**Kick-off: tracked solar panel cleaning robot**

Operators of desert solar farms lose yield to dust and can't spare water or crews. They want a driverless, battery-electric tracked robot that drives along the lanes and sweeps the modules dry. We plan 60 a year.

**The site**
- Fixed tables, two portrait modules high: 2,100 mm each with a 20 mm gap, so 4,220 mm of glass up the slope.
- Tables tilt 20 to 30 degrees. Their low edge is 500 to 800 mm above the ground.
- Lanes are 4 m clear, unpaved and rutted, with slopes to 10 degrees in any direction. Gates are 2.0 m wide.
- Dust, rain and full sun, up to 45 °C.
- Charging stands are in place. Their two sprung contacts sit 332 and 448 mm above the ground, stand 100 mm out from the stand and give 58 V, 60 A.

**Targets**
- At least 7,000 m² of glass an hour while sweeping.
- No more than 150 N on a table, and no hard part on the glass.
- Six hours' work on a charge at a mean 2,800 W, from a 51.2 V supply.
- At most 2,500 kg, the load of the sites' trailers.
- IP54 for any electrics that aren't sealed themselves.
- People may walk or lie in the lanes. The robot must stop for them by itself and have stop buttons within reach at both ends. Stop functions to EN ISO 13849-1, PL d.
- Factory cost under €80,000.

**Who builds it**
We are a mid-sized maker of municipal and farm machines, with cutting, forming, welding, machining, painting and assembly in house. Our machining centres have about a metre of travel. Foundries, forges, moulders, extruders, gear cutters, printing bureaus and electronics houses supply us as needed.

# The design

**Sweeping 4.2 m of glass from the lane**

At 0.58 m/s, a brush that covers the whole table cleans 0.58 × 4.22 × 3,600 = 8,800 m² an hour. A half-length brush needs two passes and manages 4,400, so it fails the target. The brush is therefore 4,300 mm long and hangs from an arm.

An arm fixed out to the side can't pass a 2.0 m gate. This one slews 110 degrees each way and parks rearward over the hood. A telescopic boom would set the distance to the table, but it costs another axis and drive. Steering closer or further does the same for nothing, so the boom has a fixed length of 780 + 2,690 mm with a 4 degree crank.

Two more axes match the table: lift at the column, 2,475 mm up, and tilt at the boom's tip. On level ground and a 20 degree table, and within the controller's limits for sweeping, the brush reaches low edges from about 0.31 to 0.97 m. On a 30 degree table it goes down to about 0.26 m. Where the lane rises 10 degrees toward a 20 degree table, sweeping only at tilts of 10 degrees or more, as the controller does now, leaves about 0.42 to 0.69 m. It must therefore sweep at tilts down to 7 degrees, which isn't in the model yet. The head's pivot is then 2,227 mm above the lane and 1,015 mm from the glass, and the low edge may lie (2,227 - 1,015 × cos 10° - 2,110 × sin 10°) / cos 10° = 874 mm up, which leaves something for ruts. The second bounce has to be measured at that tilt, and if it nears the links' 4.3 Hz, tracks and brush must run slower there, at 0.5 m/s for 7,600 m² an hour.

**Staying upright with the arm out**

I allow 88 kg for the boom and 125 kg for the head, including 10 kg for bristle reaction and dust. With the head's mass at 3.8 m and the boom's at 1.6 m, the arm tips about the track's middle with (125 × 3.1 + 88 × 0.9) × 9.81 = 4.6 kN m. The other 1,590 kg restore 1,590 × 9.81 × 0.685 = 10.7 kN m. On a 10 degree cross slope I estimate 5.3 against 9, still to be tested. A dead counterweight would only use up the mass limit, so the 175 kg battery lies low between the tracks.

**Pulling over ruts**

Each track has a bought chain with rubber pads, three bottom rollers, two carrier rollers and a grease adjuster. A 3 kW servo gives 645 N m through a 75:1 hub. On the sprocket's 208 mm pitch radius, both tracks pull 6.2 kN. A 10 degree climb takes 1,800 × 9.81 × 0.174 = 3.1 kN, and soft ground perhaps 1.8 kN more.

Two cross members of 160 x 120 x 5 tube join the track frames. The 80 mm posts would press on the middle of the cross members' top walls, so each stands on a 12 mm pad welded near the tube's corners. The load then goes into the side walls.

**Holding the arm**

- **Slew.** On a 10 degree slope the arm's weight turns the column with (125 × 3.8 + 88 × 1.6) × 9.81 × 0.174 = 1.05 kN m. The bought worm drive and its motor give 1.6 kN m. The worm may not hold by itself, so its motor has a brake.
- **Lift.** The level arm needs 616 × 9.81 = 6.0 kN m. A 12 kN ball-screw cylinder gives 8.6 there, on a 0.72 m lever, and 6.4 on its shortest lever of 0.54 m.
- **Tilt.** With the head's mass about 0.6 m from its pivot and the 10 kg at the brush, the moment can't pass about 0.76 kN m. The 4 kN cylinder gives 0.8, which is tight: the head's mass and centre must be settled before release, and a stronger cylinder fitted if they ask for more.
- **Brush.** 100 N at a radius of 150 mm can't ask for more than 15 N m. The gearmotor is rated at 43.

Hydraulics would lift as well, but they bring a pump, a tank and hoses. Electric cylinders draw from the same battery and hold on their brakes.

The column is 180 x 180 x 5 tube, in which 6.0 kN m makes 30 MPa. The boom is 120 x 80 x 5. At the lift lug it carries about 4.6 kN m, or 73 MPa in the bare tube. Both are S355. Fatigue at their welds, as ruts shake the arm, still has to be worked out. A 12 mm doubler takes the cylinder's thrust to the column's corners. The boom and the head turn on hardened 40 mm pins in greased bronze bushes, with shims picked to the welded gap.

**A long brush on a beam that bends**

One 4.3 m core would sag about 3.5 mm, which the bristles could bear, but it is awkward to handle and to replace. I use two 2,110 mm halves on 90 x 3 aluminium tube, with a bearing between them. The inner tufts fan out under that bearing and leave only 20 mm bare, which falls on the gap between the modules.

Each half is held lengthwise at its upper end and driven at its lower end through a keyed rubber coupling, in which the shaft can slide. The beam's droop and the welding errors then don't strain the bearings. Six ultrasonic sensors on stalks measure gap and angle to the glass, and the controller corrects lift and tilt.

**Sixty a year under €80,000**

Cost decides the making. Frames are laser-cut plate and sawn tube, welded, because castings would need patterns that 60 machines a year repay slowly. Covers are cut and bent sheet rather than large mouldings. Hubs, slew drive, cylinders and brush motor are bought complete.

The sensor pods, 360 a year, justify a simple injection mould in ASA. The one head box per machine is printed in PA12. The brush's drive housing is milled from 6061 plate.

Long weldments don't fit a mill with a metre of travel. The slew seat with its bearers, the column's foot and head, the boom's root and tip fork, and the head's yoke are welded and machined first, then joined to the long tubes.

**Six hours of current**

Six hours at 2,800 W take 16.8 kWh. A 51.2 V, 400 Ah pack holds 20.5, so 82% is used. Its current passes a 250 A fuse, an isolator and a contactor to six servo drives under the hood, which two fans ventilate. Two copper strips on the nose, 230 mm wide and 30 high, meet the charging contacts with room for steering error.

Each motor has one hybrid cable for power and signals. The arm's cables hang in a loop, rise through the slew drive's bore and twist in the column. With 220 degrees of travel, that saves a slip ring.

**People in the lane**

Two safety scanners sit at diagonal corners, so each looks along one end and one side. With two stop buttons in front and two on the tail, they feed a two-channel relay that frees all six drives of torque and closes the five brakes. The brush has none and runs down by itself. A stop button also drops the contactor and needs a reset.

**Putting it together and reaching it later**

The order is chassis, running gear, battery and deck, electrics, slew drive and column, covers, tracks, then boom and head. The brush is built on a bench. Side doors open to the arm's four drives and the switchgear, the two track drives lie under the screwed roof, and a hatch gives access to the battery's plugs. Changing the battery means lifting off hood and tray.

**Check against the brief**

- Tables of 20 to 30 degrees, low edge 500 to 800 mm: met on level ground; cross slopes narrow the range, to be tested. Where the lane rises 10 degrees toward a 20 degree table, missed above 0.69 m until the controller sweeps at 7 degrees of tilt, which reaches 0.87 m; the second bounce there is to be measured.
- 7,000 m²/h: met, 8,800 at 0.58 m/s.
- 150 N on the glass: to be tested; I allow 100.
- No hard part on the glass: to be tested. The nearest, the drive housing, stands 70 mm above the bristles' tips, but the sensors have to keep it there. Uncorrected, a rut of about 20 mm under the track next to the table would lower the brush's upper end by about 100 mm and bring the heads of its core's screws onto the glass, so the controller's response must be worked out before release.
- 4 m lane: met, about 3.0 m used on level ground and 3.4 m where the lane falls 10 degrees toward a 30 degree table.
- 2.0 m gate: met, 1.72 m over the hubs.
- 10 degree slopes: straight climb met, 3.5 of 6.2 kN even at 2,050 kg; soft ground, turning and tipping to be tested.
- 2,500 kg: met on a budget of 1,800. The parts may add up to some 2,050, so the first machine gets weighed.
- Six hours, 2,800 W, 51.2 V: met by capacity while the pack is new; below 82% of it they are missed, so ageing has to be worked out. The draw is to be tested.
- Charging contacts: met, strips centred at 332 and 448 mm, and 32 mm behind the deck's front edge.
- IP54 and 45 °C: to be tested.
- Automatic stop and stop buttons at both ends: provided, but the stopping distance must still be set against the scanners' fields. PL d: to be validated.
- €80,000: not costed; the parts must be priced before release. Welded frames, sheet covers, bought drives and the missing slip ring and telescope serve it.

Weak spots that stay open:

- The arm has no damper. I estimate that it sways at up to 3.2 Hz, with a second bounce at 5 to 8 Hz while sweeping at tilts of 10 degrees or more, and lower at 7 degrees. The links pass at 580 / 135 = 4.3 Hz and the brush turns at 4 Hz, between the two. This fixes the sweeping speed and must be measured. If a mode lies closer, the speeds must move or the boom needs a damper.
- At the lowest lift the boom's root clears the column's head by little more than 10 mm, which has to be checked against the welding tolerances.
- Parked, the robot stands 4.45 m high and its brush trails 3.6 m behind the tail. The head has to come off for the trailer. It weighs 115 kg, so two welded stands must come with each robot as loose kit. They aren't drawn yet, which holds up the robot's release. The arm lowers the level head between their posts. A bar with a stop on each side of the beam is laid across each stand at 1.2 m, between brush and beam, and the arm sets the beam down on both bars before the pins are drawn.

design.py (build123d, millimetres) builds the pieces and their assembly, and ends with product, the parts list, where each made piece names the folder of its shop programs. Its other words: bodies: what moves as one, the first standing still; joins: how the copies of a body hold; joints: a tree, each at 0 in the pose drawn; stops: copies that meet at the end of a range; loops: pins that close a linkage; couples: gears, screws, belts and cables; rolls: how it runs on the floor; cables: drawn only; order: each copy with the way it comes from, and how far; show: about six seconds of the product at work; along: threaded on before the wire is fixed; yearly: how many are made in a year; spec: the ratings, loads, sizes and flows of such a product; drives: what moves each axis; tools: tool points with their payload. Part 1 of 5:

FILE: design.py
"""Tracked robot that sweeps solar modules: crawler, slewing column, boom, tilting head and roller brush."""

from math import acos, asin, atan2, cos, degrees, pi, radians, sin, sqrt, tan

from build123d import *


# Tracks. x runs rearward from the slew axis.
TRACK_Y, TRACK_W, TRACK_R, SPROCKET_X = 685, 330, 265, 1735
LINK, STRAIGHT_LINKS, IDLER_SIDES = 135, 14, 10  # chain of 135 pitch; its links wrap the idler as the sides of a decagon
PAD_H, SHOE_T, RAIL_H, RAIL_IN, RAIL_OUT = 24, 8, 53, 22, 47
SHOE_L, PAD_L, PAD_FACE, SHOE_NOTCH = 129, 120, 88, (10, 26)
RAIL_Z = PAD_H + SHOE_T + RAIL_H
TREAD_R = TRACK_R - RAIL_Z
TEETH, SPROCKET_T, SPROCKET_R, CHAIN_PIN_D, POCKET_PLAY = 19, 25, 220, 28, 0.3
POCKET_ANGLE = 360 / TEETH
PITCH_R = LINK / 2 / sin(radians(POCKET_ANGLE))  # a link is the chord over two pockets
LAST_PIN = (PITCH_R * cos(radians(3 * POCKET_ANGLE)), PITCH_R * sin(radians(3 * POCKET_ANGLE)))  # the top pin that is seated, from the sprocket's axis
IDLER_X = SPROCKET_X + LAST_PIN[0] - sqrt(LINK ** 2 - (PITCH_R - LAST_PIN[1]) ** 2) - (STRAIGHT_LINKS + 0.5) * LINK  # where 39 links are taut
ROLLER_XS, ROLLER_R, COLLAR_TOP, COLLAR_T = (210, 675, 1140), 55, 22, 27
ROLLER_Z = RAIL_Z + ROLLER_R
ROLLER_BOLT_X, ROLLER_BOLT_Y = 44, 88
CARRIER_XS, CARRIER_R = (285, 1085), 36
CARRIER_Z = 2 * TRACK_R - RAIL_Z - CARRIER_R

# Track frames
FRAME_IN, FRAME_T, FRAME_LOW, FRAME_HIGH, FRAME_FRONT, FRAME_REAR = 105, 10, 105, 355, -395, 1490
SHELF_L, SHELF_T, SHELF_IN, SHELF_OUT = 220, 15, 70, 127
SHELF_Z = ROLLER_Z + COLLAR_TOP
FRAME_TOP_Z, FRAME_TOP_T, FRAME_TOP_X, IDLER_BAY = 343, 5, (-385, 1480), (-20, 57)  # the idler's bay: its rear end and half width
LASHING_XS, LASHING_Z = (25, 1370), 300
GUARD_RIB, GUARD_RIB_XS, GUARD_RIB_Z = (18, 140, 12), (-315, -155), 85  # two ribs stiffen the lobe of each plate that guides the chain onto the idler
ARM_T, ARM_H, ARM_L, ARM_IN, YOKE_T, YOKE_BOLT_Z, YOKE_TAP_DEPTH = 25, 80, 215, 79, 15, 22, 24
GUIDE_L, GUIDE_W, GUIDE_T, GUIDE_X, GUIDE_PLAY = 600, 35, 15, -70, 0.5
GUIDE_Z, FORK_TIE, FORK_TIE_X = ARM_H / 2 + GUIDE_PLAY + GUIDE_T / 2, (120, 8), 40
ADJUSTER_L, ADJUSTER_BOLT_Y, ADJUSTER_VALVE, IDLER_END_D = 480, 42, 120, 30
ADJUSTER_X = IDLER_X + ARM_L + YOKE_T

# Travel drives, measured outward from the drive plate
DRIVE_PLATE_T, DRIVE_PLATE_X, SPIGOT_D, SPIGOT_L, SPINDLE_PCD = 25, 1290, 180, 30, 215
HUB_D, HUB_END, HUB_PCD, HUB_BOLTS, HUB_PLAY = 240, 290, 275, 8, 0.4
INNER_Y = TRACK_Y - FRAME_IN - FRAME_T
SPROCKET_SEAT = TRACK_Y - INNER_Y - SPROCKET_T / 2
MOTOR_PCD, MOTOR_PILOT, MOTOR_FLANGE_T, MOTOR_L, MOTOR_SHAFT_L = 145, 110, 14, 290, 55  # 130 servo flange

# Chassis; tubes are width, height, wall
DECK_Z, DECK_T, TRIM_H, TRIM_T = 720, 4, 40, 4
CROSS, CROSS_Z, CROSS_XS = (160, 120, 5), 275, (140, 1400)
POST, SILL, BEARER, DOCK_POST = (80, 80, 4), (100, 60, 5), (60, 60, 4), (60, 80, 4)
SILL_Y, SILL_X, BEARER_XS = 450, (-490, 2000), (-390, -200, 200, 1400, 1960)
SILL_TOP = DECK_Z - DECK_T
SILL_LOW, SILL_IN = SILL_TOP - SILL[1], SILL_Y - SILL[0] / 2
CROSS_TOP = CROSS_Z + CROSS[1] / 2
POST_PAD, POST_PAD_R = (150, 120, 12), 10  # across and along the cross member, and thickness
POST_Z = CROSS_TOP + POST_PAD[2]
TUB_X, TUB_Z, TUB_H, TUB_T = (235, 1315), 335, 355, 3
TUB_FRONT_X, TUB_PORT_Z, CHARGE_YS, LIFT_PORT_Y = TUB_X[0] + 8, 580, (-340, -300), -60  # cable ways
BATTERY, BATTERY_X, BATTERY_FEET, BATTERY_FOOT_T = (710, 700, 330), 945, (300, 372), 20
BATTERY_EYES, POLE_X, POLE_YS, TERMINAL = (300, 300), 620, (-45, 45), (30, 18)  # the poles stand ahead of the tray
BATTERY_BUS_Y, BATTERY_BUS_D = -120, 20  # the BMS's CAN socket stands in line with the poles
BATTERY_WELL_X = (510, 1312)  # the deck's opening clears the charge sockets, and leaves a hand's room ahead of the tray
POST_LUG, POST_LUG_Z = (50, 50, 12), 490
DECK_EDGE = ((-505, 585), (-200, 585), (200, 731), (1780, 731), (2025, 585))
DECK_SCREW_XS, TRAY_SCREW_XS = (-280, 60, 420, 1560, 1880), (680, 980, 1340)
TRAY_X, TRAY_W, TRAY_T = (655, 1420), 960, 3
TRAY_Z = DECK_Z + TRAY_T
HARNESS_DROP_X, TRAVEL_DROP, MAST_RISE = 545, (1895, 340), (-455, -200)  # cable ways
MAST_LANES = ((-17.5, 6), (-10.5, 4), (-3.5, 4), (3.5, 4), (10.5, 4), (17.5, 4))  # y and cable in the mast grommet
SCANNER_AT = ((-455, SILL_Y), (1960, -550))  # at diagonal corners, so that each looks along an end and a side
SCANNER_LUG, SCANNER_LUG_Z = (50, 25, 10), 694  # width, reach past the stud, thickness; the rear scanner looks out between sill and track
SCANNER_R, SCANNER_SOCKET_X, SCANNER_SOCKET_Z, SCANNER_SOCKET_OUT = 42, 15, 15, 48  # one socket for the stop circuit, one for data
SCANNER_RISES = ((-410, 522), (-440, 522), (1850, -522), (1810, -522))  # where these leads pass the deck
DOCK_X, DOCK_Z, DOCK, DOCK_SCREWS = -460, 390, (344, 186, 12), (150, 62)
DOCK_DEPTH = BEARER_XS[0] - DOCK_POST[0] / 2 - DOCK_X - TUB_T
CONTACT, CONTACT_Z, CONTACT_SCREW_Y = (230, 30, 5), 58, 90
TAIL_L, TAIL_R, TAIL_BOLT_Z = 50, 6, -19  # each strip's tail is bent back through the plate, and takes its lead's ring lug

# Covers; heights from the deck
SHEET, BEND_R, DOOR_T = 2, 2, 1.5
BODY_Y, FOOT_W, FOOT_SCREW_Y = DECK_EDGE[0][1], 40, 562
COVER_X, COVER_H, COVER_R, COVER_SCREW_XS = (DECK_EDGE[0][0], -313), 550, 75, (-465, -353)
HOOD_END, TAIL_END, HOOD_H, HOOD_R, SHOULDER_IN = 1940, DECK_EDGE[-1][0], 580, 90, 372
HOOD_SCREW_XS = (-260, 30, 560, 1050, 1240, 1900)
NOTCH, NOTCH_R, RIM_W = ((COVER_X[1], 411), (300, 272), (488, 488)), 90, 24
BULKHEAD_X, ROOF_H, ROOF_TOP_Y, ROOF_FOOT_Y, ROOF_EDGE_Y, ROOF_R = 492, 640, 315, 385, 430, 80
ROOF_SCREW_XS, ROOF_SCREW_Y = (560, 1000, 1440, 1880), 412
EYE_XS, EYE_Y, EYE_PLATE, BEACON_X, BEACON_SCREW_X = (815, 1400), 470, (100, 40, 3), 985, 46
HATCH, HATCH_Z, HATCH_SCREWS = (706, 360), 292, (338, 165)
PORT_Z, COVER_PORT_YS, POWER_PORT_YS, WORM_PORT = 42, (-460, -410, -360, -310), (110, 160), (426, 170)  # cable ways
HOOD_FLANGE, HOOD_FLANGE_ZS, HOOD_FLANGE_HOLE = (50, 8, 400), (120, 250, 375), 8  # width, foot and top; its holes take up the two weldments' errors
SIDE_DOOR, SIDE_DOOR_AT, DOOR_LAP, DOOR_R = (850, 430), (1055, 250), 20, 4
LOUVRE, LOUVRES, LOUVRE_PITCH, LOUVRE_LOW = (690, 16, 10), 10, 27, -120
LATCH, LATCH_X, LATCH_TO_SILL, LATCH_PLAY = (100, 26, 24), 250, 19, 0.6
LATCH_Y = DOOR_LAP + LATCH_TO_SILL - SIDE_DOOR[1] / 2
SPINDLE_X, STIRRUP_X, CAM_Z, CAM_T = 36, -8, -LATCH[2] - 0.2, 4
HINGE_Y, KNUCKLE_R, DOOR_OPEN = SIDE_DOOR[1] / 2 + 4.5, 4, 90
STAY_X, STAY_FOOT, STAY_TIP, STAY_LUG, STAY_EYE_X, STAY_L = 380, (-212, -22), (120, -20), (32, 20, 5), 11, 190  # y and z on the door
DOOR_RAIL, DOOR_RAIL_YS, RIB_END_H, RIB_T = (15, 15, 1.5), (-145, 155), 20, 4  # two rails and two ribs frame the louvres from behind
FRONT_DOOR, FRONT_DOOR_R, FRONT_DOOR_Z, FRONT_LATCH_Z, FRONT_SILL, FRONT_OPEN = (500, 392, 15), 20, 210, 339, 45, 100
BULLET_R, BULLET_L, BULLET_OFF, BULLET_Z, DOG_H, DOG_ANGLE = 7, 30, 8, 130, 8, 130  # the front door's hinges, on its far edge
STOP_Y, STOP_Z, GNSS_X, GNSS_Y, GNSS_LEAD_Y = 416, 462, -400, 442, -42
TAIL_TRIM_W, RESET_Y = 40, 300

# Electrics: length, width, height
CABINET, CABINET_X, CABINET_MOUNTS, MOUNT_H = (440, 400, 190), 1160, (185, 172), 15
CABINET_Z = TRAY_Z + MOUNT_H
ENTRY_Z, ENTRY_PITCH, ENTRY_D, ENTRIES, ENTRY_SCREW_Y, LID_SCREW_X, LID_SKIRT = 140, 28, 21, 12, 176, 150, 28
LID_SCREW_Z, LID_Z, LID_SEAL = CABINET[2] - 12, CABINET[2] + 5, (12, 5)  # the foam is squeezed from 5 to 3.5
LID_POST, LID_PLAY = 2, 0.25  # the lid's skirt clears the walls by both, and is screwed to four posts that stand out by the first
EAR, EAR_T, SOCKET_H = 9, 4, 10
SERVO_DRIVE, TRACK_DRIVE, TILT_SENSOR = (170, 100, 60), (240, 160, 80), (50, 40, 24)
ISOLATOR, FUSE, CONTROL_FUSE, CONTACTOR, BUS_BLOCK = (90, 70, 66), (90, 40, 40), (50, 24, 30), (120, 60, 66), (320, 50, 50)
CONVERTER, SAFETY_RELAY, COMPUTER, RECEIVER = (110, 70, 40), (160, 45, 66), (220, 120, 55), (150, 90, 35)
SERVO_AT = ((770, 300), (770, 170), (770, -170), (770, -300))  # slew, brush, tilt, lift
TRACK_DRIVE_AT, IMU_AT, ISOLATOR_AT, ISOLATOR_POLE_Y = ((1640, -250), (1640, 250)), (1640, 0), (395, 355), 22
SWITCHGEAR = {"Fuse": (FUSE, (-60, 125)), "Contactor": (CONTACTOR, (110, 125)),
              "Bus block": (BUS_BLOCK, (-20, 40)), "Converter": (CONVERTER, (-50, -45)), "Safety relay": (SAFETY_RELAY, (-50, -135)),
              "Control fuse": (CONTROL_FUSE, (90, -20))}
COMPUTER_AT, RECEIVER_AT = (0, 130), ((-105, 270), (105, 270))
BOARD, BOARD_HOLES, BOARD_AT, STANDOFF_H = (120, 70, 1.6), (55, 30), (125, -105), 8
VEHICLE_PLUGS = {"supply": (-38, -26), "head": (-12, -26), "computer": (12, -26), "near fan": (36, -26), "status": (-36, 26), "drives": (-12, 26), "beacon": (12, 26), "far fan": (36, 26)}
GROMMETS = {"Sheet grommet": (30, SHEET, 10.4), "Power grommet": (36, SHEET, 16.4), "Lead grommet": (16, SHEET, 5.2), "Tub grommet": (30, TUB_T, 14.4),  # hole, panel, bore
            "Dock grommet": (22, TUB_T, 14.4), "Harness grommet": (44, TUB_T, 38), "Deck grommet": (44, DECK_T, 22.4), "Scanner grommet": (20, DECK_T, 6.4),
            "Mast grommet": (50, DECK_T, 44), "Column grommet": (25, 5, 21)}
GROMMET_HOLE = {name.split()[0]: size[0] for name, size in GROMMETS.items()}
FAN_X, FAN_Y, FAN_Z, FAN_SCREW, FAN_FOOT, FAN_BRACKET_T = 1160, 470, 240, 62, (70, 28), 4

# Slew drive of the covered 343 size
SEAT, SEAT_T, SEAT_BORE, SEAT_RECESS, SEAT_PILOT_D, SEAT_CLAMPS = 480, 20, 200, 2, 340, (90, 200)
SLEW_STOP, STOP_POST, STOP_RADIUS, SLEW_TAB_W = 115, (50, 20), 258, 40  # a tab on the column's flange meets a post 5 degrees past each end of the range
SLEW_Z = SILL_TOP + SEAT_T - SEAT_RECESS
SLEW_D, SLEW_BORE, RING_BORE, SLEW_H, INNER_PCD, INNER_BOLTS, OUTER_PCD, OUTER_BOLTS = 485, 265, 343, 94, 295, 24, 390, 18
WORM_X, WORM_Z, WORM_HALF, SAE_PILOT, SAE_BOLTS = 250, 58, 186, 82.6, 106.4  # SAE A motor face

# Column
FLANGE_Z, FLANGE_D, FLANGE_T, FLANGE_BORE, GUSSET = SLEW_Z + SLEW_H, 424, 22, 150, (78, 200, 8)
SPIGOT_H, SPIGOT_PLAY, FACED_D, FLANGE_CLAMPS, COLUMN_FOOT_L = 3, 0.1, 444, 105, 220  # the foot is short enough to be faced on the mill after welding
COLUMN, COLUMN_Z, COLUMN_TOP, CAP_T = (180, 180, 5), FLANGE_Z + FLANGE_T, 2358, 12
PIVOT_Z, COLUMN_HEAD_R, COLUMN_HEAD_W, WEB_T, HEAD_VENT_D = 2475, 70, 66, 4, 12
LIFT_BASE, LIFT_EXIT_Z, MAST_EXIT_Z = (165, 1325), 1110, 2235
DOUBLER, DOUBLER_DROP = (170, 300, 12), 30  # width, height, thickness; its middle lies below the cylinder's pin
MAST_WAY_AT, MAST_WAY, WHIP_LANES = (10, 67.5), (46, 29), ((-17, -4), (-17, 4))  # the cables' way through the cap, on the far side of the head
CAMERA_X, CAMERA_Z, BAND_ZS, BAND_W = -20, 2105, (2135, 2180), 12
SHELF_AT, ANTENNA_SHELF_T, STUB_XS, STUB_Y, SHELF_SCREW_XS = (30, 2285), 3, (55, 145, 235), -28, (15, 40)

# Pivots: H7/e7 pins with keepers after DIN 15058
PLATE, SIDE_GAP, END_CAP_T = 10, 0.5, 3
PIVOT_D, PIVOT_PLAY, EYE_PIN_D, EYE_PIN_PLAY, EYE_D = 40, 0.06, 25, 0.05, 56
BOSS_D, BUSH_D, BUSH_L, BUSH_FLANGE_D, BUSH_FLANGE_T, BUSH_PRESS = 70, 46, 32, 64, 2, 0.06
BUSH_BORE = PIVOT_D + 0.04  # closes to 40 H7 as the bush is pressed in
KEEPER, KEEPER_SCREW, KEEPER_EDGE = (70, 30, 6), 22, {PIVOT_D: 13, EYE_PIN_D: 8}
NIPPLE_D, NIPPLE_L, GREASE_HOLE_D = 8, 6, 4  # DIN 71412 A

# What enters a welded gap is short of it by two packs of shims. Their leaves are picked at assembly, from none to twice the drawn pack
SHIMS = {"Carrier shim": (13, 37, 2), "Eye shim": (EYE_PIN_D, 35, 1.5), "Pivot shim": (PIVOT_D, 50, 2)}  # bore, outside, thickness; those on pins are DIN 988
SHIM_T = {name.split()[0]: size[2] for name, size in SHIMS.items()}
CARRIER_HALF, PIVOT_SIDE = FRAME_IN - SHIM_T["Carrier"], SHIM_T["Pivot"] + SIDE_GAP + BUSH_FLANGE_T

# Boom: the root tube runs along x from the pivot, the main tube along x from the knee
BOOM, ROOT_START, ROOT_L, MAIN_L, ROOT_ANGLE, CRANK, TIP_GAP = (80, 120, 5), 102, 780, 2690, 24, 4, 65
LIFT_LUG, TILT_LUG, LUG_R, STRAP_H, TIP_PLATE_T = (760, -155), (1960, -115), 45, 42, 8
FORK_L, FORK_SLOT, FORK_SLOT_X = 425, (260, 36), 275  # each fork plate is also welded round a slot
KNEE_HALF, KNEE_NOSE, NOSE_R = 170, 270, 10  # the knee plates run out in noses, so that their welds end on the neutral axis
WHIP_XS, WHIP_Y, WHIP_L = (160, 750), 20, 540
HARNESS = {"brush": (5.1, 0, 16), "tilt": (-8.1, 0, 10), "bus": (-4, 8.2, 7)}  # each cable: y and height from the bundle's middle, and diameter
HARNESS_Y, HARNESS_D, HARNESS_BEND, HARNESS_RISE, TIED_RISE, KNEE_RISE = -8, 27, 50, 15.5, 8.2, 34
ROOT_CLIP_XS, MAIN_CLIP_XS, CLIP_SCREW_Y, KNEE_TIE_X, BOOM_TIE_XS = (470,), (800,), 16, 180, (1300, 1600, 2055)
HARNESS_BOW = ((70, 70, -40), (150, 62, 22))  # from the root's top: the harness rises beside the far fork plate, and comes over its edge
TILT_LEAD_X, BRUSH_LEAD_X, BOOM_SENSOR_X = 1720, 2150, 2400

# Electric cylinders, along z from the base pin
LIFT_BARREL, LIFT_BARREL_END, LIFT_ROD_D, LIFT_MOTOR, LIFT_MOTOR_Y, LIFT_CASE, LIFT_STROKE = 80, 915, 40, (140, 350), -200, (55, 165), 650
TILT_BARREL, TILT_BARREL_END, TILT_ROD_D, TILT_MOTOR, TILT_MOTOR_Y, TILT_CASE, TILT_STROKE = 66, 745, 32, (90, 320), -130, (50, 125), 400
MOTOR_GROOVES, GROOVE_DEPTH, SEAM = 4, 4, 1.5  # cooling grooves on each side of a motor; the joint of a gear case's halves
LIFT_ROD_L, TILT_ROD_L, CYLINDER_SOCKET = 800, 620, (26, 20)
BALL_D, BALL_SEAT_D, BALL_SEAT_W, SLEEVE_D, FOOT_EYE_W, ROD_EYE_W = 35.5, 42, 16, 29, 76, 30  # spherical plain bearings GE25

# Head: x along the beam from its pivot
HEAD_ANGLE, BEAM, BEAM_Z, BEAM_HALF = 28, (60, 80, 3), -420, 2275
BEAM_TOP, BEAM_LOW = BEAM_Z + BEAM[1] / 2, BEAM_Z - BEAM[1] / 2
CHEEK_IN, CHEEK_T, CHEEK_HALF, CHEEK_R, CHEEK_WINDOW_ZS, SADDLE_T = 54.5, 10, 200, 65, (-185, -265), 8
CHEEK_HOLES = (*((x, -340) for x in (-140, -45, 45, 140)), *((x, -280) for x in (-130, 130)))
TILT_EYE, HANGER, HANGER_X, HANGER_STRAP = (-1490, -320), (60, 60, 3), 2210, (36, 130, 4)
FOOT, MID_FOOT_L, MID_HANGER_T = (76, 164, 8), 48, 12
STALK, STALK_L, STALK_X, STALK_Z, MID_STALK_Z = (25, 25, 2), 470, 1590, -405, -85
POD, POD_R, POD_WALL, POD_DRAFT, POD_SCREW_X, POD_EAR, POD_LAP, SENSOR_PLATE_T = (90, 100, 72), 14, 3, 1.5, 50, 13, 30, 4
HEAD_BOX, HEAD_BOX_WALL, HEAD_BOX_SCREW_X, HEAD_LID_SCREWS = (160, 92, 56), 3, 96, (73, 39)
HEAD_ENTRY_YS, HEAD_ENTRY_Z, HEAD_PLUG_X, HEAD_SENSOR_X = (-24, -8, 8, 24), 42, 44, 155
BOX_SOCKET_OUT, BOX_SOCKET_IN = 9, 7
HEAD_SEAL_T, HEAD_SEAL_GAP, HEAD_STOP_D = 3, 2, 7  # the lid seats on four collars and squeezes the foam by a third
LEAD_Y, LEAD_RISE, MOTOR_LEAD_RISE, LEAD_TIE_XS, MOTOR_TIE_XS = 16, 4, 9, (-450, 450, 900, 1300), (-900, -1300, -1750, -2100)

# Brush, along z from its middle. Its end tufts fan out under the middle bearing, and leave bare only the gap between two modules.
BRUSH_Z, BRUSH_D, CORE_D, CORE_WALL, CORE_L, CORE_START = -865, 300, 90, 3, 2110, 45
ROWS, TUFTS, TUFT_PITCH, TUFT_W, STAGGER, MODULE_GAP, CUFF = 4, 28, 76, 48, 20, 20, (100, 85)
BRUSH_TUBE_D, DRIVE_HOLE_D, SLEEVE_FLOAT = 97, 13.2, 4  # the strips are rooted in a closed tube, which may grow in the sun at one end
PLUG_L, PLUG_PLAY, PLUG_FLANGE_T, PLUG_SCREW_Z, PLUG_BORE, PLUG_BORE_L = 85, 0.3, 5, -72, 50, 60  # the play is the epoxy's gap
JOURNAL_D, COLLAR_D = 30, 38
COUPLING, COUPLING_PRESS, COUPLING_GRIP, END_FLOAT = (70, 60), 0.06, 52, 10  # a keyed journal slides in each coupling
BRUSH_END = CORE_START + CORE_L + PLUG_FLANGE_T
KEY, KEY_SEAT, KEY_TIGHT = (8, 7, 32), 4, 0.03  # DIN 6885 A in a P9 seat
BLOCK_H, BLOCK_BOLT_Y, BLOCK_BASE_T, INSERT_Z, SET_SCREW_Z = 42.9, 60.5, 17, (-15.9, 22.2), 17.2  # UCP206
HOUSING_L, HOUSING_R, HOUSING_TOP, BEARING, GEAR_PILOT_L, GEAR_BOLTS = 70, 80, 110, (30, 62, 16), 5, (62, 24)
BALL_CIRCLE, BEARING_BALL_D = 46, 9.5  # of the 6206
HOUSING_WAY_D, LEAD_IN, GEAR_TAP_DEPTH, HOUSING_TAP_DEPTH = 52, 1, 18, 26
DRIVE_COLLAR_L = HANGER_X + HOUSING_L / 2 - GEAR_PILOT_L - BEARING[2] - BRUSH_END
MID_COLLAR_L, END_COLLAR_L = CORE_START - PLUG_FLANGE_T + INSERT_Z[0], HANGER_X - BRUSH_END + INSERT_Z[0]
DRIVE_STUB_L, MID_STUB_L, END_STUB_L, KEY_FROM_END = 140, 2 * (CORE_START - PLUG_FLANGE_T) + COUPLING_GRIP, 78, 22
GEARMOTOR_X, GEARMOTOR_H, GEARMOTOR_SOCKET = 175, 350, (26, 20)

CUT = Mode.SUBTRACT


# Drawing aids

def outline(corners):
    """A face through corners (x, y); (x, y, r) rounds that corner."""
    edges, stops = [], []
    for before, corner, after in zip([corners[-1], *corners], corners, [*corners[1:], corners[0]]):
        at = Vector(corner[:2])
        if len(corner) == 2:
            stops.append((at, at))
            continue
        back, ahead = (Vector(before[:2]) - at).normalized(), (Vector(after[:2]) - at).normalized()
        half = acos(back.dot(ahead)) / 2
        reach, crown = corner[2] / tan(half), corner[2] / sin(half) - corner[2]
        stops.append((at + back * reach, at + ahead * reach))
        edges.append(Edge.make_three_point_arc(stops[-1][0], at + (back + ahead).normalized() * crown, stops[-1][1]))
    edges += [Edge.make_line(a[1], b[0]) for a, b in zip(stops, [*stops[1:], stops[0]]) if (a[1] - b[0]).length > 1e-6]
    return Face(Wire.combine(edges)[0])


def wrapped(circles):
    """A face drawn taut, anticlockwise, round circles (x, y, r) and sharp corners (x, y)."""
    circles = [(Vector(c[:2]), c[2] if len(c) > 2 else 0) for c in circles]
    pairs = list(zip(circles, [*circles[1:], circles[0]]))
    normals = [atan2((b - a).Y, (b - a).X) - pi / 2 + asin((ra - rb) / (b - a).length) for (a, ra), (b, rb) in pairs]
    edges = []
    for k, ((a, ra), (b, rb)) in enumerate(pairs):
        came, turn = normals[k - 1], (normals[k] - normals[k - 1]) % (2 * pi)
        ways = [Vector(cos(came + f * turn), sin(came + f * turn)) for f in (0, 0.5, 1)]
        if ra:
            edges.append(Edge.make_three_point_arc(*(a + way * ra for way in ways)))
        edges.append(Edge.make_line(a + ways[2] * ra, b + ways[2] * rb))
    return Face(Wire(edges))


def folded(path, t, r=BEND_R):
    """The section of bent sheet t thick that lies to the left of path; a third number is that bend's inner radius."""
    points = [Vector(p[:2]) for p in path]
    ways = [(b - a).normalized() for a, b in zip(points, points[1:])]
    right, left = [], []
    for given, at, before, after in zip(path, points, [ways[0], *ways], [*ways, ways[-1]]):
        mitre = Vector(-before.Y - after.Y, before.X + after.X) * (t / (1 + before.dot(after)))
        inner, turn = given[2] if len(given) > 2 else r, before.cross(after).Z
        radii = ((), ()) if abs(turn) < 1e-9 else ((inner + t,), (inner,)) if turn > 0 else ((inner,), (inner + t,))
        right.append((at.X, at.Y, *radii[0]))
        left.append((at.X + mitre.X, at.Y + mitre.Y, *radii[1]))
    return outline(right + left[::-1])


def hollow(size):
    """The section of a cold-formed steel tube."""
    w, h, wall = size
    with BuildSketch() as section:
        RectangleRounded(w, h, 2 * wall)
        RectangleRounded(w - 2 * wall, h - 2 * wall, wall, mode=CUT)
    return section.sketch


def both_sides(half):
    """Corners on the right, going up, followed by their mirror images, coming down."""
    return [*half, *((-p[0], *p[1:]) for p in half[::-1])]


def polar(r, angle):
    return r * cos(radians(angle)), r * sin(radians(angle))


def circle_of(count, pcd, start=0):
    return [polar(pcd / 2, start + 360 * k / count) for k in range(count)]


def corners_of(x, y, centre=(0, 0)):
    return [(centre[0] + i * x, centre[1] + j * y) for i in (-1, 1) for j in (-1, 1)]


def pair_of(x=0, y=0):
    return [(-x, -y), (x, y)]


def rows_of(xs, y):
    return [(x, side * y) for side in (-1, 1) for x in xs]


def ear_holes(size, at=(0, 0)):
    return [(at[0] + side * (size[0] / 2 + EAR), at[1]) for side in (-1, 1)]


def keeper_holes(pin, d, angle):
    """The two tapped holes of a keeper that lies from the pin toward angle."""
    reach, c, s = KEEPER_EDGE[d] + KEEPER[1] / 2 + 2, cos(radians(angle)), sin(radians(angle))
    return [(pin[0] + reach * c - side * s, pin[1] + reach * s + side * c) for side in (-KEEPER_SCREW, KEEPER_SCREW)]


def block(xs, ys, zs, mode=Mode.ADD):
    """Adds a block between these bounds to the piece in hand, or cuts it away."""
    with Locations((sum(xs) / 2, sum(ys) / 2, sum(zs) / 2)):
        Box(*(abs(b - a) for a, b in (xs, ys, zs)), mode=mode)


def rods(d, span, spots=((0, 0),), plane=Plane.XY, mode=Mode.ADD):
    """Adds round bosses that stand square to plane over span."""
    with Locations(*(plane.location * Pos(x, y, sum(span) / 2) for x, y in spots)):
        Cylinder(d / 2, abs(span[1] - span[0]), mode=mode)


def holes(d, span, spots=((0, 0),), plane=Plane.XY):
    rods(d, span, spots, plane, CUT)


def tapped(d, face, depth, spots, plane=Plane.XY):
    """Blind tapped holes from the level face; the tap drill goes three pitches deeper."""
    way = 1 if depth > 0 else -1
    holes(d, (face, face + depth), spots, plane)
    holes(TAP_DRILL[d], (face, face + depth + way * 3 * PITCH[d]), spots, plane)


def circles(d, spots):
    """Cuts round holes from the sketch in hand."""
    with Locations(*spots):
        Circle(d / 2, mode=CUT)


def window(w, h, r, *spots):
    with Locations(*spots):
        RectangleRounded(w, h, r, mode=CUT)


def turned(profile):
    """A half section of (radius, z) corners, ready to revolve about z."""
    return Plane.XZ * outline(profile)


def about(half):
    return -half, half


PITCH = {3: 0.5, 4: 0.7, 5: 0.8, 6: 1, 8: 1.25, 10: 1.5, 12: 1.75, 16: 2}
TAP_DRILL = {3: 2.5, 4: 3.3, 5: 4.2, 6: 5, 8: 6.8, 10: 8.5, 12: 10.2, 16: 14}
CLEAR = {3: 3.4, 4: 4.5, 5: 5.5, 6: 6.6, 8: 9, 10: 11, 12: 13.5, 16: 17.5}
CLINCH_HOLE, RIVET_HOLE, RIVET_L = {5: 6.4, 6: 8.7}, {5: 7, 6: 9, 8: 11, 10: 13}, {5: 12, 6: 14, 8: 17, 10: 20}


def rivet_holes(d, face, wall, spots, plane=Plane.XY):
    """Countersunk holes for rivet nuts, down from the level face."""
    with Locations(*(plane.location * Pos(x, y, face) for x, y in spots)):
        CounterSinkHole(RIVET_HOLE[d] / 2, RIVET_HOLE[d] / 2 + 1, wall + 1, counter_sink_angle=90)


# Standard parts

def cap_screw(d, length):
    head, key = {3: (5.5, 2.5), 4: (7, 3), 5: (8.5, 4), 6: (10, 5), 8: (13, 6), 10: (16, 8), 12: (18, 10)}[d]
    with BuildPart() as screw:
        rods(d, (-length, 0))
        rods(head, (0, d))
        with BuildSketch(Plane.XY.offset(d)):
            RegularPolygon(key / 2, 6, major_radius=False)
        extrude(amount=-0.55 * d, mode=CUT)
    return screw.part


def hex_bolt(d, length):
    flats, height = {8: (13, 5.3), 12: (18, 7.5), 16: (24, 10)}[d]
    with BuildPart() as bolt:
        with BuildSketch():
            RegularPolygon(flats / 2, 6, major_radius=False)
        extrude(amount=height)
        rods(d, (-length, 0))
    return bolt.part


def button_screw(d, length):
    head, height, key = {4: (7.6, 2.2, 2.5), 5: (9.5, 2.75, 3), 6: (10.5, 3.3, 4), 8: (14, 4.4, 5)}[d]
    with BuildPart() as screw:
        revolve(turned([(0, -length), (d / 2, -length), (d / 2, 0), (head / 2, 0), (head / 2, 0.2 * height), (0.62 * key, height), (0, height)]), Axis.Z)
        with BuildSketch(Plane.XY.offset(height)):
            RegularPolygon(key / 2, 6, major_radius=False)
        extrude(amount=-0.6 * height, mode=CUT)
    return screw.part


def sunk_screw(d, length):
    with BuildPart() as screw:
        revolve(turned([(0, -length), (d / 2, -length), (d / 2, -0.62 * d), (1.12 * d, 0), (0, 0)]), Axis.Z)
        with BuildSketch():
            RegularPolygon(0.3 * d, 6, major_radius=False)
        extrude(amount=-0.4 * d, mode=CUT)
    return screw.part


def tapping_screw(length, d=3.5):
    r, head = d / 2, 0.94 * d
    with BuildPart() as screw:
        revolve(turned([(0, -length), (0.2 * r, -length), (r, 0.8 * d - length), (r, 0), (head, 0), (head, 0.48 * d), (0.64 * d, 0.83 * d), (0, 0.83 * d)]), Axis.Z)
    return screw.part


def set_screw(d, length):
    with BuildPart() as screw:
        rods(d, (-length, 0))
        with BuildSketch():
            RegularPolygon(d / 4, 6, major_radius=False)
        extrude(amount=-d / 2, mode=CUT)
    return screw.part


def nut(d):
    flats, height = {5: (8, 4.7), 8: (13, 6.8), 10: (16, 8.4), 12: (18, 10.8), 22: (28, 6), 30: (36, 5)}[d]
    with BuildPart() as piece:
        with BuildSketch():
            RegularPolygon(flats / 2, 6, major_radius=False)
            Circle(d / 2, mode=CUT)
        extrude(amount=height)
    return piece.part


def lock_nut(d):
    with BuildPart() as piece:
        add(nut(d))
        rods(1.4 * d, (0.9 * d, 1.2 * d))
        holes(d, (0, 1.2 * d))
    return piece.part


WASHERS = {6: (6.4, 12, 1.6), 8: (8.4, 16, 1.6), 12: (13, 30, 6)}  # bore, outside, thickness; the M12 one is DIN 7349, to bridge a slot
WASHER_T = {d: size[2] for d, size in WASHERS.items()}


def washer(d):
    with BuildPart() as piece:
        rods(WASHERS[d][1], (0, WASHER_T[d]))
        holes(WASHERS[d][0], (0, WASHER_T[d]))
    return piece.part


def make_shim(name):  # its leaves are drawn as one
    bore, outside, t = SHIMS[name]
    with BuildPart() as pack:
        rods(outside, (0, t))
        holes(bore, (0, t))
    return pack.part


def clinch_nut(d):
    body, height = {5: (8.7, 2), 6: (11, 4)}[d]
    with BuildPart() as piece:
        rods(body, (0, height))
        rods(CLINCH_HOLE[d], (-0.9, 0))
        holes(d, (-0.9, height))
    return piece.part


def rivet_thread(d):
    return 1.1 * d - RIVET_L[d], -RIVET_L[d]


def rivet_nut(d):  # at its set length, without the fold behind the wall
    r, (start, end) = RIVET_HOLE[d] / 2, rivet_thread(d)
    with BuildPart() as piece:
        revolve(turned([(d / 2, end), (r, end), (r, -1), (r + 1, 0), (d / 2 + 0.3, 0), (d / 2 + 0.3, start), (d / 2, start)]), Axis.Z)
    return piece.part


def make_grease_nipple():
    with BuildPart() as nipple:
        with BuildSketch():
            RegularPolygon(4.5, 6, major_radius=False)
        extrude(amount=3)
        revolve(turned([(0.8, -NIPPLE_L), (NIPPLE_D / 2, -NIPPLE_L), (NIPPLE_D / 2, 0), (3, 3), (2.2, 4), (3.25, 6.5), (2, 8.5), (0.8, 8.5)]), Axis.Z)
    return nipple.part


def cable_tie(*hull):
    """A band drawn tight round circles (x, y, r)."""
    with BuildPart() as tie:
        with BuildSketch():
            add(wrapped([(x, y, r + 0.4) for x, y, r in hull]))
            add(wrapped(hull), mode=CUT)
        extrude(amount=2.3, both=True)
    return tie.part


def tube_corners(size):
    """The rounded corners of a tube, anticlockwise from the top left."""
    w, h, wall = size
    return [(i * (w / 2 - 2 * wall), j * (h / 2 - 2 * wall), 2 * wall) for i, j in ((-1, 1), (-1, -1), (1, -1), (1, 1))]


STANDOFF_D = {3: 4.2, 5: 7.1}


def standoff(d, length):
    with BuildPart() as post:
        rods(STANDOFF_D[d], (0, length))
        holes(d, (0, length))
    return post.part


def make_key():
    with BuildPart() as key:
        with BuildSketch(Plane.YZ.offset(JOURNAL_D / 2 - KEY_SEAT)):
            SlotOverall(KEY[2], KEY[0], rotation=90)
        extrude(amount=KEY[1])
    return key.part


def tube(size, length):
    """A square-cut length of tube along z."""
    with BuildPart() as piece:
        extrude(hollow(size), amount=length)
    return piece.part


# Running gear. Wheels turn about their own z.

def chain_pins():
    """The pins, clockwise from the front of the idler, about the idler's axis."""
    step = 360 / IDLER_SIDES
    r = PITCH_R / cos(radians(step / 2))
    top = [polar(r, 180 - k * step) for k in range(4)]
    top += [((k + 1.5) * LINK, PITCH_R) for k in range(STRAIGHT_LINKS)]
    top += [(SPROCKET_X - IDLER_X + x, y) for x, y in (LAST_PIN, polar(PITCH_R, POCKET_ANGLE))]
    return top + [(x, -y) for x, y in top[:0:-1]]


def make_track():  # links, pins, shoes and rubber pads as one closed piece
    crown = TRACK_R - PITCH_R
    tread, pad, shoe = TREAD_R - PITCH_R, crown - PAD_H, crown - PAD_H - SHOE_T
    pins = [Vector(pin) for pin in chain_pins()]
    links = [Plane((a + b) / 2, x_dir=b - a, z_dir=(0, 0, 1)).location for a, b in zip(pins, [*pins[1:], pins[0]])]
    with BuildPart() as plate:
        with BuildSketch():
            add(outline(both_sides([(SHOE_L / 2, shoe), (SHOE_L / 2, pad), (PAD_L / 2, pad), (PAD_L / 2 - 2, crown - 14), (PAD_FACE / 2, crown)])))
        extrude(amount=TRACK_W / 2, both=True)
        with Locations(*((SHOE_L / 2, crown, z) for z in about((RAIL_IN + RAIL_OUT) / 2))):
            Box(2 * SHOE_NOTCH[0], 2 * crown, SHOE_NOTCH[1], mode=CUT)
    with BuildPart() as track:
        with BuildSketch(Plane.XY.offset(RAIL_IN), Plane.XY.offset(-RAIL_OUT)):
            with Locations(*links):
                add(outline(both_sides([(LINK / 2, tread), (LINK / 2, 0), (LINK / 2 - 16, shoe)])))
            with Locations(*pins):
                Circle(CHAIN_PIN_D / 2 + 8)
        extrude(amount=RAIL_OUT - RAIL_IN)
        rods(CHAIN_PIN_D, about(RAIL_OUT + 4), chain_pins())
        with Locations(*links):
            add(plate.part)
    return track.part


def make_sprocket():
    seat = (CHAIN_PIN_D + POCKET_PLAY) / 2
    with BuildPart() as sprocket:
        with BuildSketch():
            Circle(SPROCKET_R)
            with PolarLocations(PITCH_R, TEETH):
                add(wrapped([(0, 0, seat), (24, -seat - 11), (24, seat + 11)]), mode=CUT)
            Circle(HUB_D / 2, mode=CUT)
            circles(CLEAR[12], circle_of(HUB_BOLTS, HUB_PCD))
        extrude(amount=SPROCKET_T)
    return sprocket.part


def make_idler():
    half = [(22.6, 55), (45, 55), (45, 14), (TREAD_R - 22, 9), (TREAD_R - 16, 50), (TREAD_R, 50), (TREAD_R, 20), (TREAD_R + 7, 16)]
    with BuildPart() as idler:
        revolve(turned([*half, *((r, -z) for r, z in half[::-1])]), Axis.Z)
        holes(60, about(20), circle_of(5, 205))
    return idler.part


def make_idler_shaft():
    with BuildPart() as shaft:
        rods(45, about(ARM_IN))
        rods(IDLER_END_D - 0.2, about(ARM_IN + ARM_T - 1))
        rods(70, (55.2, ARM_IN))
        rods(70, (-ARM_IN, -55.2))
    return shaft.part


def make_roller():
    half = [(17.6, 62), (ROLLER_R + 11, 62), (ROLLER_R + 11, 55), (ROLLER_R, 50), (ROLLER_R, 20), (ROLLER_R - 10, 14)]
    with BuildPart() as roller:
        revolve(turned([*half, *((r, -z) for r, z in half[::-1])]), Axis.Z)
    return roller.part


def make_roller_shaft():
    outer = FRAME_IN + FRAME_T
    with BuildPart() as shaft:
        rods(35, about(outer))
        for span in ((62.2, outer), (-outer, -62.2)):
            block(about(58), (COLLAR_TOP - COLLAR_T, COLLAR_TOP), span)
            rods(60, span, [(0, -8)])
        holes(CLEAR[12], about(40), corners_of(ROLLER_BOLT_X, ROLLER_BOLT_Y), Plane.XZ)
    return shaft.part


def make_carrier():
    with BuildPart() as carrier:
        rods(2 * CARRIER_R, about(70))
        chamfer(carrier.edges().filter_by(GeomType.CIRCLE), 4)
        holes(30.2, about(70))
    return carrier.part


def make_carrier_shaft():
    with BuildPart() as shaft:
        rods(30, about(CARRIER_HALF))
        for side in (-1, 1):
            rods(52, (side * 70.2, side * CARRIER_HALF))
            holes(12, (side * CARRIER_HALF, side * (CARRIER_HALF - 25)))
    return shaft.part


def make_yoke_arm():
    with BuildPart() as arm:
        with BuildSketch():
            add(outline([(-35, -ARM_H / 2, 15), (ARM_L, -ARM_H / 2), (ARM_L, ARM_H / 2), (-35, ARM_H / 2, 15)]))
            Circle(IDLER_END_D / 2, mode=CUT)
        extrude(amount=ARM_T / 2, both=True)
        tapped(12, ARM_L, -YOKE_TAP_DEPTH, pair_of(x=YOKE_BOLT_Z), Plane.YZ)
    return arm.part


def make_yoke_plate():
    with BuildPart() as plate:
        with BuildSketch():
            RectangleRounded(2 * (ARM_IN + ARM_T), ARM_H, 3)
            circles(CLEAR[12], corners_of(ARM_IN + ARM_T / 2, YOKE_BOLT_Z) + pair_of(x=ADJUSTER_BOLT_Y))
        extrude(amount=YOKE_T)
    return plate.part


def make_adjuster():  # grease cylinder and recoil spring
    with BuildPart() as adjuster:
        for span in ((0, 20), (ADJUSTER_L - 20, ADJUSTER_L)):
            block(about(60), about(40), span)
            holes(12, span, pair_of(x=ADJUSTER_BOLT_Y))
        rods(36, (20, ADJUSTER_L - 20))
        rods(62, (60, 190))
        rods(12, (-66, -28), [(0, ADJUSTER_VALVE)], Plane.XZ)
        with Locations(*((0, 0, z) for z in range(205, ADJUSTER_L - 30, 30))):
            Cylinder(48, 18)
    return adjuster.part


def make_travel_spindle():
    with BuildPart() as spindle:
        revolve(turned([(20, 5 - SPIGOT_L), (MOTOR_PILOT / 2, 5 - SPIGOT_L), (MOTOR_PILOT / 2, -SPIGOT_L), (SPIGOT_D / 2 - 1, -SPIGOT_L), (SPIGOT_D / 2 - 0.03, 1 - SPIGOT_L),
                        (SPIGOT_D / 2 - 0.03, 0), (122, 0), (122, 25), (100, 25), (100, 62), (70, 62), (70, 170), (20, 170)]), Axis.Z)
        holes(12, (0, 25), circle_of(HUB_BOLTS, SPINDLE_PCD))
        holes(8, (-SPIGOT_L, -10), circle_of(4, MOTOR_PCD, 45))
    return spindle.part


def make_travel_hub():
    r, flange = (HUB_D - HUB_PLAY) / 2, SPROCKET_SEAT - 25
    with BuildPart() as hub:
        revolve(turned([(70.1, 62.2), (r, 62.2), (r, flange), (155, flange), (155, SPROCKET_SEAT), (r, SPROCKET_SEAT), (r, 205), (r - 4, 208), (r - 4, 216), (r, 219),
                        (r, HUB_END - 32), (r - 3, HUB_END - 30), (r - 3, HUB_END, 10), (0, HUB_END), (0, HUB_END - 15), (100, HUB_END - 15), (100, 172), (70.1, 172)]), Axis.Z)
        holes(12, (flange, SPROCKET_SEAT), circle_of(HUB_BOLTS, HUB_PCD))
        rods(76, (185, HUB_END - 15), circle_of(3, 118))  # planet gears
    return hub.part


def make_travel_sun():
    with BuildPart() as sun:
        rods(39.8, (8 - SPIGOT_L, HUB_END - 15.2))
        holes(22, (8 - SPIGOT_L, MOTOR_SHAFT_L - SPIGOT_L))
        block((0, 13.8), about(3), (8 - SPIGOT_L, MOTOR_SHAFT_L - SPIGOT_L), CUT)
    return sun.part


def make_travel_motor():
    with BuildPart() as motor:
        with BuildSketch():
            RectangleRounded(130, 130, 10)
            circles(CLEAR[8], circle_of(4, MOTOR_PCD, 45))
        extrude(amount=-MOTOR_FLANGE_T)
        with BuildSketch():
            RegularPolygon(62, 8, major_radius=False, rotation=22.5)
        extrude(amount=50 - MOTOR_L)
        rods(100, (-MOTOR_L, 0))
        rods(MOTOR_PILOT - 0.04, (0, 4))
        rods(30, (0, 85), [(0, 90 - MOTOR_L)], Plane.YZ)
        holes(71, (-170, -25))
        holes(22.2, (-250, 4))
    return motor.part


def make_travel_rotor():
    with BuildPart() as rotor:
        rods(22, (-245, MOTOR_SHAFT_L))
        rods(70, (-169.8, -25.2))
        block((0, 13.5), about(3), (14, 52))
    return rotor.part


# Chassis weldment. Upright plates are drawn in x and z, about their middle plane.

def make_track_plate():
    top = [corner for x in CARRIER_XS[::-1] for corner in ((x + 85, FRAME_HIGH), (x, CARRIER_Z + 26, 26), (x - 85, FRAME_HIGH))]
    with BuildPart() as plate:
        with BuildSketch():
            add(outline([(FRAME_FRONT, 190, 20), (-350, 160), (-335, 78, 10), (-135, 78, 10), (-135, FRAME_LOW), (FRAME_REAR, FRAME_LOW, 20),
                         (FRAME_REAR, FRAME_HIGH, 10), *top, (FRAME_FRONT, FRAME_HIGH, 20)]))
            with Locations(*((x, SHELF_Z) for x in ROLLER_XS)):
                Rectangle(SHELF_L + 0.4, SHELF_T + 0.2, align=(Align.CENTER, Align.MIN), mode=CUT)
                Rectangle(130, SHELF_Z, align=(Align.CENTER, Align.MAX), mode=CUT)
            circles(CLEAR[12], [(x, CARRIER_Z) for x in CARRIER_XS])
        extrude(amount=FRAME_T / 2, both=True)
    return plate.part


def make_guard_rib():
    reach, height, t = GUARD_RIB
    with BuildPart() as rib:
        with BuildSketch():
            add(outline([(0, 0), (reach, 0, 3), (reach, height - reach, 3), (0, height)]))
        extrude(amount=t / 2, both=True)
    return rib.part


def make_track_top():
    """Its two legs run on beside the idler, as flanges that keep the fork from spreading."""
    (front, rear), (bay, half) = FRAME_TOP_X, IDLER_BAY
    side = [(bay, half, 40), (front, half), (front, FRAME_IN), (rear, FRAME_IN)]
    with BuildPart() as plate:
        with BuildSketch():
            add(outline([(x, -y, *r) for x, y, *r in side] + side[::-1]))
            window(120, 50, 20, (ADJUSTER_X + ADJUSTER_VALVE, 0))  # for the grease gun
        extrude(amount=FRAME_TOP_T)
    return plate.part


def make_fork_tie():  # closes the frame under the guide rails, behind the idler
    with BuildPart() as tie:
        block(about(FORK_TIE[0] / 2), about(FRAME_IN), (-FORK_TIE[1], 0))
    return tie.part


def make_abutment():
    with BuildPart() as plate:
        with BuildSketch():
            add(outline(both_sides([(FRAME_IN, -60), (FRAME_IN, FRAME_TOP_Z - TRACK_R)])))
            circles(CLEAR[12], pair_of(x=ADJUSTER_BOLT_Y))
        extrude(amount=YOKE_T)
    return plate.part


def make_guide_rail():
    with BuildPart() as rail:
        Box(GUIDE_L, GUIDE_W, GUIDE_T)
    return rail.part

def make_roller_shelf():
    with BuildPart() as shelf:
        with BuildSketch():
            add(outline(both_sides([(SHELF_L / 2, SHELF_IN), (SHELF_L / 2, SHELF_OUT, 5)])))
            circles(12, [(side * ROLLER_BOLT_X, ROLLER_BOLT_Y) for side in (-1, 1)])
        extrude(amount=SHELF_T)
    return shelf.part


def make_drive_plate():
    front = DRIVE_PLATE_X - SPROCKET_X
    with BuildPart() as plate:
        with BuildSketch():
            add(wrapped([(front + 10, -60, 10), (0, 0, 140), (front + 10, 70, 10)]))
            Circle(SPIGOT_D / 2, mode=CUT)
            circles(CLEAR[12], circle_of(HUB_BOLTS, SPINDLE_PCD))
        extrude(amount=DRIVE_PLATE_T / 2, both=True)
    return plate.part


def make_lashing_ring():
    with BuildPart() as ring:
        with BuildSketch(Plane.XY.offset(2)):
            with Locations((0, -35)):
                SlotOverall(90, 72, rotation=90)
                SlotOverall(66, 48, rotation=90, mode=CUT)
        extrude(amount=12)
        fillet(ring.edges().filter_by(Axis.Z, reverse=True), 5)
        block(about(18), (-14, 20), (0, 20))
    return ring.part


def make_front_cross_member():
    return tube(CROSS, 2 * INNER_Y)


def make_rear_cross_member():
    return tube(CROSS, 2 * (INNER_Y - DRIVE_PLATE_T))


def make_post_pad():
    """Welded all round, its short edges onto the cross member's corners: it takes the post's load into the side walls."""
    with BuildPart() as pad:
        with BuildSketch():
            RectangleRounded(*POST_PAD[:2], POST_PAD_R)
        extrude(amount=POST_PAD[2])
    return pad.part


def make_post():
    return tube(POST, SILL_LOW - POST_Z)


def make_bearer():
    return tube(BEARER, 2 * SILL_IN)


def make_dock_post():
    return tube(DOCK_POST, SILL_LOW - DOCK_Z + DOCK[1] / 2 + 10)


def make_sill():
    with BuildPart() as sill:
        extrude(Plane.YZ.offset(SILL_X[0]) * hollow(SILL), amount=SILL_X[1] - SILL_X[0])
        rivet_holes(8, SILL[1] / 2, SILL[2], [(x, 0) for x in DECK_SCREW_XS + TRAY_SCREW_XS])
        rivet_holes(10, SILL[1] / 2, SILL[2], [(SCANNER_AT[0][0], 0)], -Plane.XY)  # on the near sill this hole is a drain
    return sill.part


def make_scanner_lug():
    width, reach, t = SCANNER_LUG
    root = -SCANNER_AT[1][1] - SILL_Y - SILL[0] / 2
    with BuildPart() as lug:
        with BuildSketch():
            add(outline(both_sides([(width / 2, -reach, 15), (width / 2, root)])))
            Circle(5, mode=CUT)
        extrude(amount=t)
    return lug.part


def make_post_lug():
    length, width, t = POST_LUG
    with BuildPart() as lug:
        with BuildSketch():
            add(outline([(length / 2, -width / 2), (length / 2, width / 2), (-length / 2, width / 2, 15), (-length / 2, -width / 2, 15)]))
            Circle(4, mode=CUT)
        extrude(amount=-t)
    return lug.part


def make_slew_seat():
    with BuildPart() as seat:
        with BuildSketch():
            RectangleRounded(SEAT, SEAT, 30)
            Circle(SEAT_BORE / 2, mode=CUT)
            circles(CLEAR[16], circle_of(INNER_BOLTS, INNER_PCD))
            circles(CLEAR[6], corners_of(*SEAT_CLAMPS))  # for holding it on the mill
        extrude(amount=SEAT_T)
        holes(SEAT_PILOT_D, (SEAT_T - SEAT_RECESS, SEAT_T))
    return seat.part


def make_slew_stop():
    with BuildPart() as post:
        block((0, STOP_POST[0]), (0, COLUMN_Z - SILL_TOP - SEAT_T), about(STOP_POST[1] / 2))
    return post.part


def make_tub():
    with BuildPart() as tub:
        with BuildSketch(Plane.YZ.offset(TUB_X[0])):
            add(folded([(-SILL_IN, TUB_H), (-SILL_IN, 0), (SILL_IN, 0), (SILL_IN, TUB_H)], TUB_T, 4))
        extrude(amount=TUB_X[1] - TUB_X[0])
        holes(CLEAR[10], (0, TUB_T), corners_of(*BATTERY_FEET, (BATTERY_X, 0)))
        holes(12, (0, TUB_T), [(TUB_X[0] + 60, 0)])  # drain
    return tub.part


def tub_ports():
    return [(y, TUB_PORT_Z - TUB_Z) for y in (*CHARGE_YS, LIFT_PORT_Y)]


def tub_end(ports):
    with BuildPart() as end:
        with BuildSketch():
            add(outline(both_sides([(SILL_IN - TUB_T, TUB_T, 5), (SILL_IN - TUB_T, TUB_H)])))
            for d, spots in ports:
                circles(d, spots)
        extrude(amount=TUB_T)
    return end.part


def make_tub_front():
    return tub_end([(GROMMET_HOLE["Tub"], tub_ports()), (GROMMET_HOLE["Harness"], [(HARNESS_Y, TUB_PORT_Z - TUB_Z)])])


def make_tub_back():
    return tub_end(())


def contact_screws():
    return corners_of(CONTACT_SCREW_Y, CONTACT_Z)


def make_dock_bracket():
    half = DOCK[1] / 2 - 2
    with BuildPart() as bracket:
        with BuildSketch(Plane.YZ):
            add(folded([(half, -DOCK_DEPTH), (half, 0), (-half, 0), (-half, -DOCK_DEPTH)], TUB_T, 4))
        extrude(amount=DOCK[0] / 2 - 2, both=True)
        holes(CLINCH_HOLE[6], (-TUB_T, 0), corners_of(*DOCK_SCREWS))
        holes(24, (-TUB_T, 0), [(-CONTACT_SCREW_Y, y) for y in about(CONTACT_Z)])
        with BuildSketch():  # for the tails and their bolts
            with Locations(*((CONTACT[0] / 2 - 8, y) for y in about(CONTACT_Z))):
                RectangleRounded(58, CONTACT[1] + 8, 5)
        extrude(amount=-TUB_T, mode=CUT)
    return bracket.part


def dock_end(ports):
    half = DOCK[1] / 2 - 2 - TUB_T
    with BuildPart() as end:
        with BuildSketch():
            add(outline(both_sides([(half, -DOCK_DEPTH), (half, -TUB_T, 4)])))
            if ports:
                circles(GROMMET_HOLE["Dock"], ports)
        extrude(amount=TUB_T)
    return end.part


def make_near_dock_end():
    return dock_end([(y, TAIL_BOLT_Z) for y in about(CONTACT_Z)])


def make_far_dock_end():
    return dock_end([])


def make_dock_back():
    with BuildPart() as plate:
        block(about(DOCK[0] / 2 - 2), about(DOCK[1] / 2 - 2), (-TUB_T, 0))
    return plate.part


def make_dock_plate():
    with BuildPart() as plate:
        with BuildSketch():
            RectangleRounded(*DOCK[:2], 6)
            circles(CLEAR[6], corners_of(*DOCK_SCREWS))
            circles(CLEAR[5], contact_screws())
            window(CONTACT[2] + TAIL_R + 2, CONTACT[1] + 2, 1, *(((CONTACT[0] - CONTACT[2] - TAIL_R) / 2, y) for y in about(CONTACT_Z)))
        extrude(amount=DOCK[2])
    return plate.part


def make_contact_strip():
    length, width, t = CONTACT
    with BuildPart() as strip:
        with BuildSketch(Plane.XZ):
            add(folded([(length / 2, t - TAIL_L), (length / 2, t), (-length / 2, t)], t, TAIL_R))
        extrude(amount=width / 2, both=True)
        with Locations(*((x, y, t) for x, y in pair_of(x=CONTACT_SCREW_Y))):
            CounterSinkHole(CLEAR[5] / 2, 5.6, t, counter_sink_angle=90)
        holes(CLEAR[8], (0, length), [(0, TAIL_BOLT_Z - DOCK[2])], Plane.YZ)
    return strip.part


# Deck and covers, drawn from the deck's top face

def cover_feet():
    return rows_of(COVER_SCREW_XS, FOOT_SCREW_Y) + rows_of(HOOD_SCREW_XS, FOOT_SCREW_Y)


def deck_nuts():
    return ([hole for at in TRACK_DRIVE_AT for hole in ear_holes(TRACK_DRIVE, at)] + ear_holes(TILT_SENSOR, IMU_AT)
            + ear_holes(ISOLATOR, ISOLATOR_AT))


def make_deck():
    edge = [DECK_EDGE[0], *((x, y, 8 + TRIM_T) for x, y in DECK_EDGE[1:-1]), DECK_EDGE[-1]]
    with BuildPart() as deck:
        with BuildSketch():
            add(outline(edge + [(x, -y, *r) for x, y, *r in edge[::-1]]))
            window(SEAT + 16, SEAT + 16, 30, (0, 0))
            window(BATTERY_WELL_X[1] - BATTERY_WELL_X[0], 2 * SILL_IN - 8, 35, (sum(BATTERY_WELL_X) / 2, 0))
            circles(GROMMET_HOLE["Deck"], rows_of(TRAVEL_DROP[:1], TRAVEL_DROP[1]))
            circles(GROMMET_HOLE["Scanner"], SCANNER_RISES)
            circles(GROMMET_HOLE["Mast"], [MAST_RISE])
            circles(CLEAR[8], rows_of(DECK_SCREW_XS + TRAY_SCREW_XS, SILL_Y))
            circles(CLEAR[6], cover_feet())
            circles(14, fan_feet() + tray_nuts()[6][2:])  # room for the tray's nuts
            circles(CLINCH_HOLE[5], deck_nuts())
        extrude(amount=-DECK_T)
    return deck.part


def make_side_trim():
    with BuildPart() as trim:
        with BuildSketch():
            add(folded(DECK_EDGE, TRIM_T, 8))
        extrude(amount=TRIM_H / 2, both=True)
    return trim.part


def make_end_trim():
    with BuildPart() as trim:
        Box(2 * BODY_Y, TRIM_H, TRIM_T)
    return trim.part


def fan_feet():
    return [(FAN_X + i * FAN_FOOT[0], side * (FAN_Y - FAN_FOOT[1])) for side in (-1, 1) for i in (-1, 1)]


def tray_nuts():
    return {6: corners_of(*CABINET_MOUNTS, (CABINET_X, 0)),
            5: [hole for at in SERVO_AT for hole in ear_holes(SERVO_DRIVE, at)] + fan_feet()}


def make_tray():
    with BuildPart() as tray:
        with BuildSketch():
            with Locations((sum(TRAY_X) / 2, 0)):
                RectangleRounded(TRAY_X[1] - TRAY_X[0], TRAY_W, 15)
            circles(CLEAR[8], rows_of(TRAY_SCREW_XS, SILL_Y))
            for d, spots in tray_nuts().items():
                circles(CLINCH_HOLE[d], spots)
        extrude(amount=TRAY_T)
    return tray.part


def body_section(height, r, roof=()):
    """What fits inside a cover of that height and shoulder radius, clear of its feet."""
    inner, foot = BODY_Y - SHEET, BODY_Y - FOOT_W - 1
    return outline(both_sides([(foot, 0), (foot, 6), (inner, 6), (inner, height - SHEET, r - SHEET), *roof]))


def arch(half, height, r, t=SHEET, feet=False):
    """The section of a cover that stands on the deck, by its outer sizes."""
    return folded(both_sides([(half - FOOT_W, 0)] * feet + [(half, 0), (half, height, r - t)]), t)


def roof_section():
    return (SHOULDER_IN - 2, HOOD_H - SHEET), (SHOULDER_IN - 2, HOOD_H + 10), (ROOF_TOP_Y - 2, ROOF_H - SHEET - 0.5, ROOF_R)


def make_cover_wrap():
    with BuildPart() as wrap:
        with BuildSketch(Plane.YZ.offset(COVER_X[0])):
            add(arch(BODY_Y, COVER_H, COVER_R, feet=True))
        extrude(amount=COVER_X[1] - COVER_X[0])
        holes(CLINCH_HOLE[6], (0, SHEET), rows_of(COVER_SCREW_XS, FOOT_SCREW_Y))
        holes(CLEAR[12], (COVER_H - SHEET, COVER_H), rows_of([GNSS_X], GNSS_Y))
        holes(GROMMET_HOLE["Lead"], (COVER_H - SHEET, COVER_H), [(x, y + GNSS_LEAD_Y) for x, y in rows_of([GNSS_X], GNSS_Y)])
    return wrap.part
